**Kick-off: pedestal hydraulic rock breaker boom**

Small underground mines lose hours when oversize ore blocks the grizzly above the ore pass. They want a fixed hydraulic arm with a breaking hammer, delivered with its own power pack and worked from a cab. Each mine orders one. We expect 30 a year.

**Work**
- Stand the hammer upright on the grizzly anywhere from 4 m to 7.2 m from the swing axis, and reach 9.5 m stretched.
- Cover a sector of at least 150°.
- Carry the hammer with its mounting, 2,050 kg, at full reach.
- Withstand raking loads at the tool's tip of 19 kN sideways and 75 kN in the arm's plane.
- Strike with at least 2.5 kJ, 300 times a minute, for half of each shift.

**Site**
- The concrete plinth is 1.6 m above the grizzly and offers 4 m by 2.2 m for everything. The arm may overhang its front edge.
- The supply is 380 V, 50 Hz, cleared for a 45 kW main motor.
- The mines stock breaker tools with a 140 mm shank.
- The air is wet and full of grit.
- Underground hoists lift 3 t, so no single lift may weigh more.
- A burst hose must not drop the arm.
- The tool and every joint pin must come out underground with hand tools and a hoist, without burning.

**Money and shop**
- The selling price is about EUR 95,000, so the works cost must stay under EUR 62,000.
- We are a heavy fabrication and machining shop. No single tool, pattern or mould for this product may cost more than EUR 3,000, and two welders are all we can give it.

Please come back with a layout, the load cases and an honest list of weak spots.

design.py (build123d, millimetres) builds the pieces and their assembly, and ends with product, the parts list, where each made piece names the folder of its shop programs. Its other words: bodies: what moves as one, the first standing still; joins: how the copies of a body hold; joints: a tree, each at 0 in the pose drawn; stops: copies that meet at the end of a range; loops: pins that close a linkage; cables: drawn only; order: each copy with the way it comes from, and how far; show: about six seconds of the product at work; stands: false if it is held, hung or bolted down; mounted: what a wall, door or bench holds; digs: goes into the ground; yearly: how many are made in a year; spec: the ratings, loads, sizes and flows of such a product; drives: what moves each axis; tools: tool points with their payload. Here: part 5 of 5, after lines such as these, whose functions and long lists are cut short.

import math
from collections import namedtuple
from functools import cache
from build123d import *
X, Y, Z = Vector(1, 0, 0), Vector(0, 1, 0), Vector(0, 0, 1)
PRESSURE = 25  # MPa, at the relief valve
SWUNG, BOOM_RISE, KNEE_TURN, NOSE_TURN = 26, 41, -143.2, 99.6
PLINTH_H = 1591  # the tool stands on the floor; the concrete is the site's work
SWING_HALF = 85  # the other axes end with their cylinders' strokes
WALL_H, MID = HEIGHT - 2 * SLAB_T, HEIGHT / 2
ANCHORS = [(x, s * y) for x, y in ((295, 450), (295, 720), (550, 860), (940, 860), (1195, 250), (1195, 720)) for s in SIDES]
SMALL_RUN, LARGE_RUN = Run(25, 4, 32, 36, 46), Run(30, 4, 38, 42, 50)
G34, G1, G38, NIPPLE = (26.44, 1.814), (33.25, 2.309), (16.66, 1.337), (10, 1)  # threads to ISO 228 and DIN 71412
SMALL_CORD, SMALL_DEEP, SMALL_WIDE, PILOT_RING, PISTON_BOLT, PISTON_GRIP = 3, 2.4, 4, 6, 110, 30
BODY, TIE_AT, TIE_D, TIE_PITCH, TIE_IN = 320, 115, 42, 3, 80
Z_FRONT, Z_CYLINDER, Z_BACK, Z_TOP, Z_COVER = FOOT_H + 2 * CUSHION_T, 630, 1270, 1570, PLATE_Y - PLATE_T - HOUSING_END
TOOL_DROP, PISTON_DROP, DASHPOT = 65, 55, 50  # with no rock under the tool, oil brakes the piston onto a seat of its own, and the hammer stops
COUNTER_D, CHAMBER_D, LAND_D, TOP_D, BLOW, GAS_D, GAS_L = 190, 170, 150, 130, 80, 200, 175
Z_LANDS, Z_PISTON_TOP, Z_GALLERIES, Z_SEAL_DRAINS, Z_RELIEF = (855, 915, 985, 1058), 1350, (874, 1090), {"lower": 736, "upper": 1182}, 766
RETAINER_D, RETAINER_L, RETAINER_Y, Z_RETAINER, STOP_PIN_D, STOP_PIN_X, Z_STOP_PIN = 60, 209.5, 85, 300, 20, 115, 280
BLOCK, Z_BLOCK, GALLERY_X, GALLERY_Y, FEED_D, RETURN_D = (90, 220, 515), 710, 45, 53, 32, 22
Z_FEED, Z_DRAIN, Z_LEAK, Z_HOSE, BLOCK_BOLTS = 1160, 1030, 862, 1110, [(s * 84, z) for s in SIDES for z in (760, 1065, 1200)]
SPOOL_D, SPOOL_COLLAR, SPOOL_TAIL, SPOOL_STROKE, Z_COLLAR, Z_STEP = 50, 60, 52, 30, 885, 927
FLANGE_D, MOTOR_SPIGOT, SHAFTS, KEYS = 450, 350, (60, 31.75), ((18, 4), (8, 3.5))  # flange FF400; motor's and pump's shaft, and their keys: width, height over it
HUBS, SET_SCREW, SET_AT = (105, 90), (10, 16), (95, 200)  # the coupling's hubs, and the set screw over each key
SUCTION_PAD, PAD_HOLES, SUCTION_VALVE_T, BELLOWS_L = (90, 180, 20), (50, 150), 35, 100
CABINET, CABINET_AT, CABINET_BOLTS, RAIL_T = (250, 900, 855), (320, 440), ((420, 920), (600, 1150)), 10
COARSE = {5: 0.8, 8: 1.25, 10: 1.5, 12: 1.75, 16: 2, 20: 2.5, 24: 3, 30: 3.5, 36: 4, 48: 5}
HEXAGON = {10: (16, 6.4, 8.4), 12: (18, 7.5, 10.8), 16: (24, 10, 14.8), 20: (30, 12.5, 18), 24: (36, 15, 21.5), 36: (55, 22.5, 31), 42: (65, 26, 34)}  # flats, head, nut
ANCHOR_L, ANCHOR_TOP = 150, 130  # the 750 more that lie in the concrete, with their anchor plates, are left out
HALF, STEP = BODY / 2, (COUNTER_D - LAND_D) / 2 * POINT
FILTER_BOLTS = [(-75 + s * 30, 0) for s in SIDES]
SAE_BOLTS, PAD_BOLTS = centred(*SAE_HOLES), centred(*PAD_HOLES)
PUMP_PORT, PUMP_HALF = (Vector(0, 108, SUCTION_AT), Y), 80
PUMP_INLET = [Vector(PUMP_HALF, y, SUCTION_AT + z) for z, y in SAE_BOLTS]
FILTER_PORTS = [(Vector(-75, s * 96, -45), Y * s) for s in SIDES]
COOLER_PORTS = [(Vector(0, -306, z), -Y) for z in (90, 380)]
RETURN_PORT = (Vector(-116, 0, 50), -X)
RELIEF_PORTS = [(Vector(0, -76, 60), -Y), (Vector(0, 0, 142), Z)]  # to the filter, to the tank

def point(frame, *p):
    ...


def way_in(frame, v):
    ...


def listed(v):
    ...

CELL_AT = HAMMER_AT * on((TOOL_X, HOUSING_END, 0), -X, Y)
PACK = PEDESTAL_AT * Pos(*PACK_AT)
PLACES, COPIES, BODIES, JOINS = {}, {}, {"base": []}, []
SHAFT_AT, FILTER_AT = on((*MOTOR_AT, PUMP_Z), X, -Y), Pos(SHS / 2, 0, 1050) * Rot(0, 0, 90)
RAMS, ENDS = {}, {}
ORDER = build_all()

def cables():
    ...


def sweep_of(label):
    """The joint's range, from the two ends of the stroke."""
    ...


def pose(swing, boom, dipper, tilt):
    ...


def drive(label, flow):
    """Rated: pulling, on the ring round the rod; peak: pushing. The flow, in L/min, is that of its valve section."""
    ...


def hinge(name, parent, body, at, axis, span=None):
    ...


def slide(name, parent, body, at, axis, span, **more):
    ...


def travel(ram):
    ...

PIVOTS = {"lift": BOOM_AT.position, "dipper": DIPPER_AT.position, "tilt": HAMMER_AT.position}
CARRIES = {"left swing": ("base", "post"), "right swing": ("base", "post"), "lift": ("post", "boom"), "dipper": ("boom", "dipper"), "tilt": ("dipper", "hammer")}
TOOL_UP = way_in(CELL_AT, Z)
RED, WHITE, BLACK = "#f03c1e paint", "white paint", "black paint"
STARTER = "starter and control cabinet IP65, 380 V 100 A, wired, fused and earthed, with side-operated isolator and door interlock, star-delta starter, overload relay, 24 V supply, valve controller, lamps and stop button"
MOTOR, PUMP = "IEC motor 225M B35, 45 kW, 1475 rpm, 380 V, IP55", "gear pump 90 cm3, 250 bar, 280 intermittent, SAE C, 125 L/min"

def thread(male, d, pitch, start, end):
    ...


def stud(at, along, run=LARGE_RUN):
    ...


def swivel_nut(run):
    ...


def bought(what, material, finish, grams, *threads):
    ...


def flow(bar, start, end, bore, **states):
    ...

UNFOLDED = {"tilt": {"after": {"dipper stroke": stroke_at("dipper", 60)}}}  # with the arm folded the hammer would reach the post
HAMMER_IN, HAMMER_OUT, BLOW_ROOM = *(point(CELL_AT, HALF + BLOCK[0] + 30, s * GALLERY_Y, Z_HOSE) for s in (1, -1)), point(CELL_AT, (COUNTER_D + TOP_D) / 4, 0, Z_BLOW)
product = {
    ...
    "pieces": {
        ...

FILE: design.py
        "Coupling": bought("jaw coupling size 65, keyed bores 60 and 31.75", "steel", "steel", 9000, *(thread(False, SET_SCREW[0], 1.5, (hub / 2, 0, z), (d / 2, 0, z)) for hub, d, z in zip(HUBS, SHAFTS, SET_AT))),
        "Set screw": {"bought": "ISO4026 M10x16", "finish": "blackened steel"},
        "Pump": bought(PUMP, "cast iron", BLACK, 28900, stud(*PUMP_PORT), *(thread(False, 12, 1.75, at, at - X * 22) for at in PUMP_INLET)),
        "Relief valve": bought("in-line relief valve 200 L/min, set to 270 bar, with check valve and gauge", "steel", "zinc steel", 5000, swivel_nut(LARGE_RUN), *(stud(*port) for port in RELIEF_PORTS)),
        "Suction hose": bought(f"suction compensator DN63 x {BELLOWS_L}, NBR bellows with SAE 2 1/2 flanges", "steel", "black rubber", 1600),
        "Suction valve": bought("suction butterfly valve DN63, SAE 2 1/2, with face seal and a lever that locks open", "cast iron", "dark grey paint", 3400,
                                *(thread(False, 12, 1.75, (*spot, SUCTION_VALVE_T), (*spot, SUCTION_VALVE_T - 22)) for spot in SAE_BOLTS)),
        "Pressure filter": bought("pressure filter 10 um, 160 L/min, 420 bar, with bypass and indicator", "steel", "#8fa3ad paint", 17000, *(stud(*port) for port in FILTER_PORTS), *(thread(False, 12, 1.75, (*spot, 0), (*spot, -24)) for spot in FILTER_BOLTS)),
        "Return filter": bought("tank-top return filter 10 um, 250 L/min, with bypass and indicator", "aluminium", "#8fa3ad paint", 5000, stud(*RETURN_PORT)),

        "Cooler": bought("air-blast oil cooler 15 kW with 3 bar bypass and fan 380 V 0.37 kW", "aluminium", BLACK, 32000, *(stud(*port) for port in COOLER_PORTS)),
        "Breather": bought("filler breather G1, 10 um", "steel", "zinc steel", 350, thread(True, *G1, (0, 0, -16), (0, 0, 0))),
        "Sight glass": bought("oil sight glass G1", "brass", "brass", 110, thread(True, *G1, (0, 0, -12), (0, 0, 0))),
        "Drop pipe": bought("tank-top return fitting G1 to 30S with a drop tube of 400", "zinc steel", "zinc steel", 1100, thread(True, *G1, (0, 0, -18), (0, 0, 0)), stud((0, 0, 36), Z)),
        "Level switch": bought("oil level and temperature switch G1, 24 V", "brass", "black plastic", 450, thread(True, *G1, (0, 0, -16), (0, 0, 0))),
        "Cabinet": bought(STARTER, "steel", "#d9c49a paint", 75000,
                      *(thread(False, 12, 1.75, (0, y - CABINET_AT[0], z - CABINET_AT[1]), (-26, y - CABINET_AT[0], z - CABINET_AT[1])) for y in CABINET_BOLTS[0] for z in CABINET_BOLTS[1])),
        "Signal lamp": bought(STARTER, "PC", "#7a1410 plastic", 20),
        "Stop button": bought(STARTER, "PC", "red plastic", 60),
        "Bolt M10x25": {"bought": "ISO4017 M10x25"},
        "Bolt M10x60": {"bought": "ISO4017 M10x60"},
        "Bolt M12x20": {"bought": "ISO4017 M12x20", "finish": "blackened steel"},
        "Bolt M12x25": {"bought": "ISO4017 M12x25", "finish": "blackened steel"},
        "Bolt M12x30": {"bought": "ISO4017 M12x30", "finish": "blackened steel"},
        "Bolt M12x50": {"bought": "ISO4017 M12x50", "finish": "blackened steel"},
        "Bolt M16x40": {"bought": "ISO4017 M16x40"},
        "Bolt M16x45": {"bought": "ISO4017 M16x45"},
        "Bolt M16x60": {"bought": "ISO4017 M16x60"},
        "Bolt M24x110": {"bought": "ISO4017 M24x110", "finish": "blackened steel"},  # class 10.9
        "Button screw M5x10": {"bought": "ISO7380 M5x10"},
        "Cap screw M8x30": {"bought": "ISO4762 M8x30"},  # class 12.9
        "Cap screw M16x55": {"bought": "ISO4762 M16x55"},
        "Cap screw M16x110": {"bought": "ISO4762 M16x110"},
        "Cap screw M20x50": {"bought": "ISO4762 M20x50"},
        "Cap screw M30x110": bought("socket cap screw M30 x 110, class 12.9", "steel", "blackened steel", 880, thread(True, 30, COARSE[30], (0, 0, -PISTON_BOLT), (0, 0, 0))),
        "Cap screw M48x110": bought("socket cap screw M48 x 110, class 12.9", "steel", "blackened steel", 2700, thread(True, 48, COARSE[48], (0, 0, -PISTON_BOLT), (0, 0, 0))),
        "Nut M10": {"bought": "ISO4032 M10"},
        "Nut M16": {"bought": "ISO4032 M16"},
        "Lock nut M24": {"bought": "ISO7040 M24", "finish": "blackened steel"},  # class 10
        "Washer M24": {"bought": "ISO7089 M24", "finish": "blackened steel"},
        "Nut M36": bought("hexagon nut M36, class 10", "steel", "blackened steel", 390, thread(False, 36, 4, (0, 0, 0), (0, 0, HEXAGON[36][2]))),
        "Washer M36": bought("plate washer 85 x 10 for M36", "steel", "blackened steel", 360),
        "Nut M42": bought("hexagon nut M42, class 10", "steel", "blackened steel", 650, thread(False, 42, TIE_PITCH, (0, 0, 0), (0, 0, HEXAGON[42][2]))),
        "Washer M42": bought("hardened washer for M42", "steel", "blackened steel", 180),
        "Anchor": bought("anchor bolt M36, class 8.8, cast into the plinth", "steel", "blackened steel", 1200, thread(True, 36, 4, (0, 0, 0), (0, 0, ANCHOR_TOP))),
    },
    "bodies": BODIES,
    # Glands, piston bolts and all screws without a lock nut are set with threadlocker; those through the tank's lid with thread sealant.
    "joins": JOINS,
    "joints": [
        hinge("swing", "base", "post", (0, 0, PLINTH_H + MID), Z, (SWUNG - SWING_HALF, SWUNG + SWING_HALF)),
        hinge("boom", "post", "boom", PIVOTS["lift"], Y, sweep_of("lift")),
        hinge("dipper", "boom", "dipper", PIVOTS["dipper"], Y, sweep_of("dipper")),
        hinge("tilt", "dipper", "hammer", PIVOTS["tilt"], Y, sweep_of("tilt")),
        *(hinge(f"{label} swivel", CARRIES[label][0], f"{label} barrel", ram["base"], ram["across"]) for label, ram in RAMS.items()),
        *(slide(f"{label} stroke", f"{label} barrel", f"{label} rod", ram["tip"], ram["along"], travel(ram), **UNFOLDED.get(label, {})) for label, ram in RAMS.items()),
        hinge("motor", "base", "rotor", (PACK * SHAFT_AT).position, way_in(PACK * SHAFT_AT, Z)),
        # Oil and gas move the piston and the spool; at rest their weight holds them down.
        slide("blow", "hammer", "piston", point(CELL_AT, 0, 0, Z_LANDS[1]), TOOL_UP, (0, PISTON_DROP + BLOW), holds_by="load"),
        slide("shift", "hammer", "spool", point(CELL_AT, HALF + GALLERY_X, 0, Z_DRAIN), TOOL_UP, (0, SPOOL_STROKE), holds_by="load"),
        slide("tool", "hammer", "tool", point(CELL_AT, 0, 0, Z_RETAINER), TOOL_UP, (0, TOOL_DROP), holds_by="load", after={"blow": BLOW}),  # it hangs on its retainers until the rock pushes it home
    ],
    "loops": [{"between": [f"{label} rod", CARRIES[label][1]], "at": listed(ram["tip"]), "axis": listed(ram["across"])} for label, ram in RAMS.items()],
    "stops": [
        *({"joint": "swing", "at": SWUNG - k * SWING_HALF, "between": [f"Stop pad-{n}", f"Swing buffer-{n}"]} for n, k in ((1, -1), (2, 1))),
        *({"joint": f"{label} stroke", "at": round(at, 2), "between": [RAMS[label]["piston"], RAMS[label][end]]} for label in PIVOTS for at, end in zip(travel(RAMS[label]), ("cap", "gland"))),
        {"joint": "blow", "at": 0, "between": ["Hammer piston-1", "Lower carrier-1"]},
        {"joint": "blow", "at": PISTON_DROP + BLOW, "between": ["Hammer piston-1", "Upper carrier-1"]},
        {"joint": "shift", "at": SPOOL_STROKE, "between": ["Spool-1", "Valve block-1"]},
        {"joint": "shift", "at": 0, "between": ["Spool-1", "Valve cap-1"]},
        {"joint": "tool", "at": TOOL_DROP, "between": ["Tool-1", "Upper bush-1"]},
        {"joint": "tool", "at": 0, "between": ["Tool-1", "Retainer-1"]},
    ],
    # The four axes stand here as the five cylinders that work them, so the reach is that of the links: 7.2 m with the hammer upright, 9.5 m stretched
    # The two swing cylinders are cross-ported: one pushes while the other pulls. Their cushions brake the last 9 degrees at 28 MPa at most,
    # so that the post comes in at 15 deg/s and meets its buffer at under 8; a check valve lets it start out at full force.
    # The brakes are load-holding valves in the bank and, should a hose fail, a burst valve in each port of the three arm cylinders; no spool passes more than 125 L/min, in or out.
    # Shock valves on every work port open at 30 MPa: pushed harder than that, an axis gives way.
    # Pushing at the best lever they give: swing 72 kN m at 6.5 deg/s (37 at 70 degrees; 22 into its ends, 49 out of them), boom 510 at 6, dipper 380 at 8, tilt 260 at 11.
    # At full flow the motor carries 18 MPa for good, and 25 MPa, 1.4 times its rated torque, for the seconds of a stroke.
    "drives": [drive("left swing", 10), drive("right swing", 10), *(drive(label, 125) for label in PIVOTS)],
    "tools": [{"on": "Bracket plate-1", "at": listed(point(CELL_AT, 0, 0, Z_COVER)), "payload_kg": 2050}],
    # Mains 380 V 50 Hz 100 A: cable 32, 5 x 25 mm2, to the cabinet's isolator, fuses of 125 A and earth bar. The door opens only with the isolator off, so the boom then stands still.
    #   Motor 45 kW 84 A: star-delta starter and overload relay, cable 28, 7 x 16 mm2.  Cooler fan 0.37 kW 1.1 A: fuses and contactor, cable 10.
    #   Both cables carry an earth core; the pack's frame and the pedestal each have an earth wire of 16 mm2 on a bolt of its own.
    # 24 V 10 A from the cabinet's fused supply:
    #   ten valve solenoids, 1.2 A each, four at a time: valve controller, cable 16.  Level and temperature switch: inputs, cable 8.
    #   Joysticks, hammer button and stop in the cab: inputs, cable 12.  Lamps: outputs, inside the door.
    #   Either stop button opens the motor contactor and the valves' 24 V; the spools spring to centre.
    # Oil 125 L/min, 25 MPa: tank, pump and its own relief valve (27), pressure filter, valve bank, cylinders and hammer (16 to 18, relief 20), cooler, return filter, tank.
    #   A blow of about 3.3 kJ takes 0.34 L, which makes 370 a minute. Nitrogen, charged at 20 C: 1.6 MPa in the back head's 5.3 L (1.8 when warm), 7 in the accumulator's 1.1 L.
    "cables": cables(),
    "order": ORDER,
    "show": [
        {"move": pose(0, 6, 10, -8), "seconds": 0.7},
        {"move": pose(40, -8, 62, -52), "seconds": 1.8},
        {"move": {**pose(40, -23, 64, -39), "tool": TOOL_DROP, "blow": PISTON_DROP}, "seconds": 0.9},
        *({"move": move, "seconds": 0.1} for _ in range(3) for move in ({"shift": SPOOL_STROKE}, {"blow": PISTON_DROP + BLOW - 18}, {"shift": 0}, {"blow": PISTON_DROP})),
        {"move": {**pose(20, -4, 40, -34), "tool": 0, "blow": 0}, "seconds": 0.8},
        {"move": pose(0, 0, 0, 0), "seconds": 1},
    ],
    "stands": False,
    "mounted": ["Base plate-1", "Pack beam-1", *(f"Anchor-{k + 1}" for k in range(len(ANCHORS)))],  # the power pack only stands on the plinth, by its weight
    "digs": ["Tool-1"],
    # Mass: an estimate, 5.6 t for the boom system, 2.05 t for the hammer and 1.05 t for the power pack.
    "spec": {
        "grams": 8_700_000, "volts": 380, "watts": 45_000,
        "loads": [*({"in": ram["barrel"], "bar": 10 * PRESSURE} for ram in RAMS.values()),
                  {"on": "Tool-1", "newtons": 19_000, "way": [0, 1, 0]}, {"on": "Tool-1", "newtons": 75_000, "way": [1, 0, 0]}],  # raking with the swing, and with the dipper at its best lever
        "flows": [flow(170, HAMMER_IN, BLOW_ROOM, 10, open={"shift": 0}, shut={"shift": SPOOL_STROKE}), flow(170, BLOW_ROOM, HAMMER_OUT, 5, open={"shift": SPOOL_STROKE}, shut={"shift": 0})],
    },
}
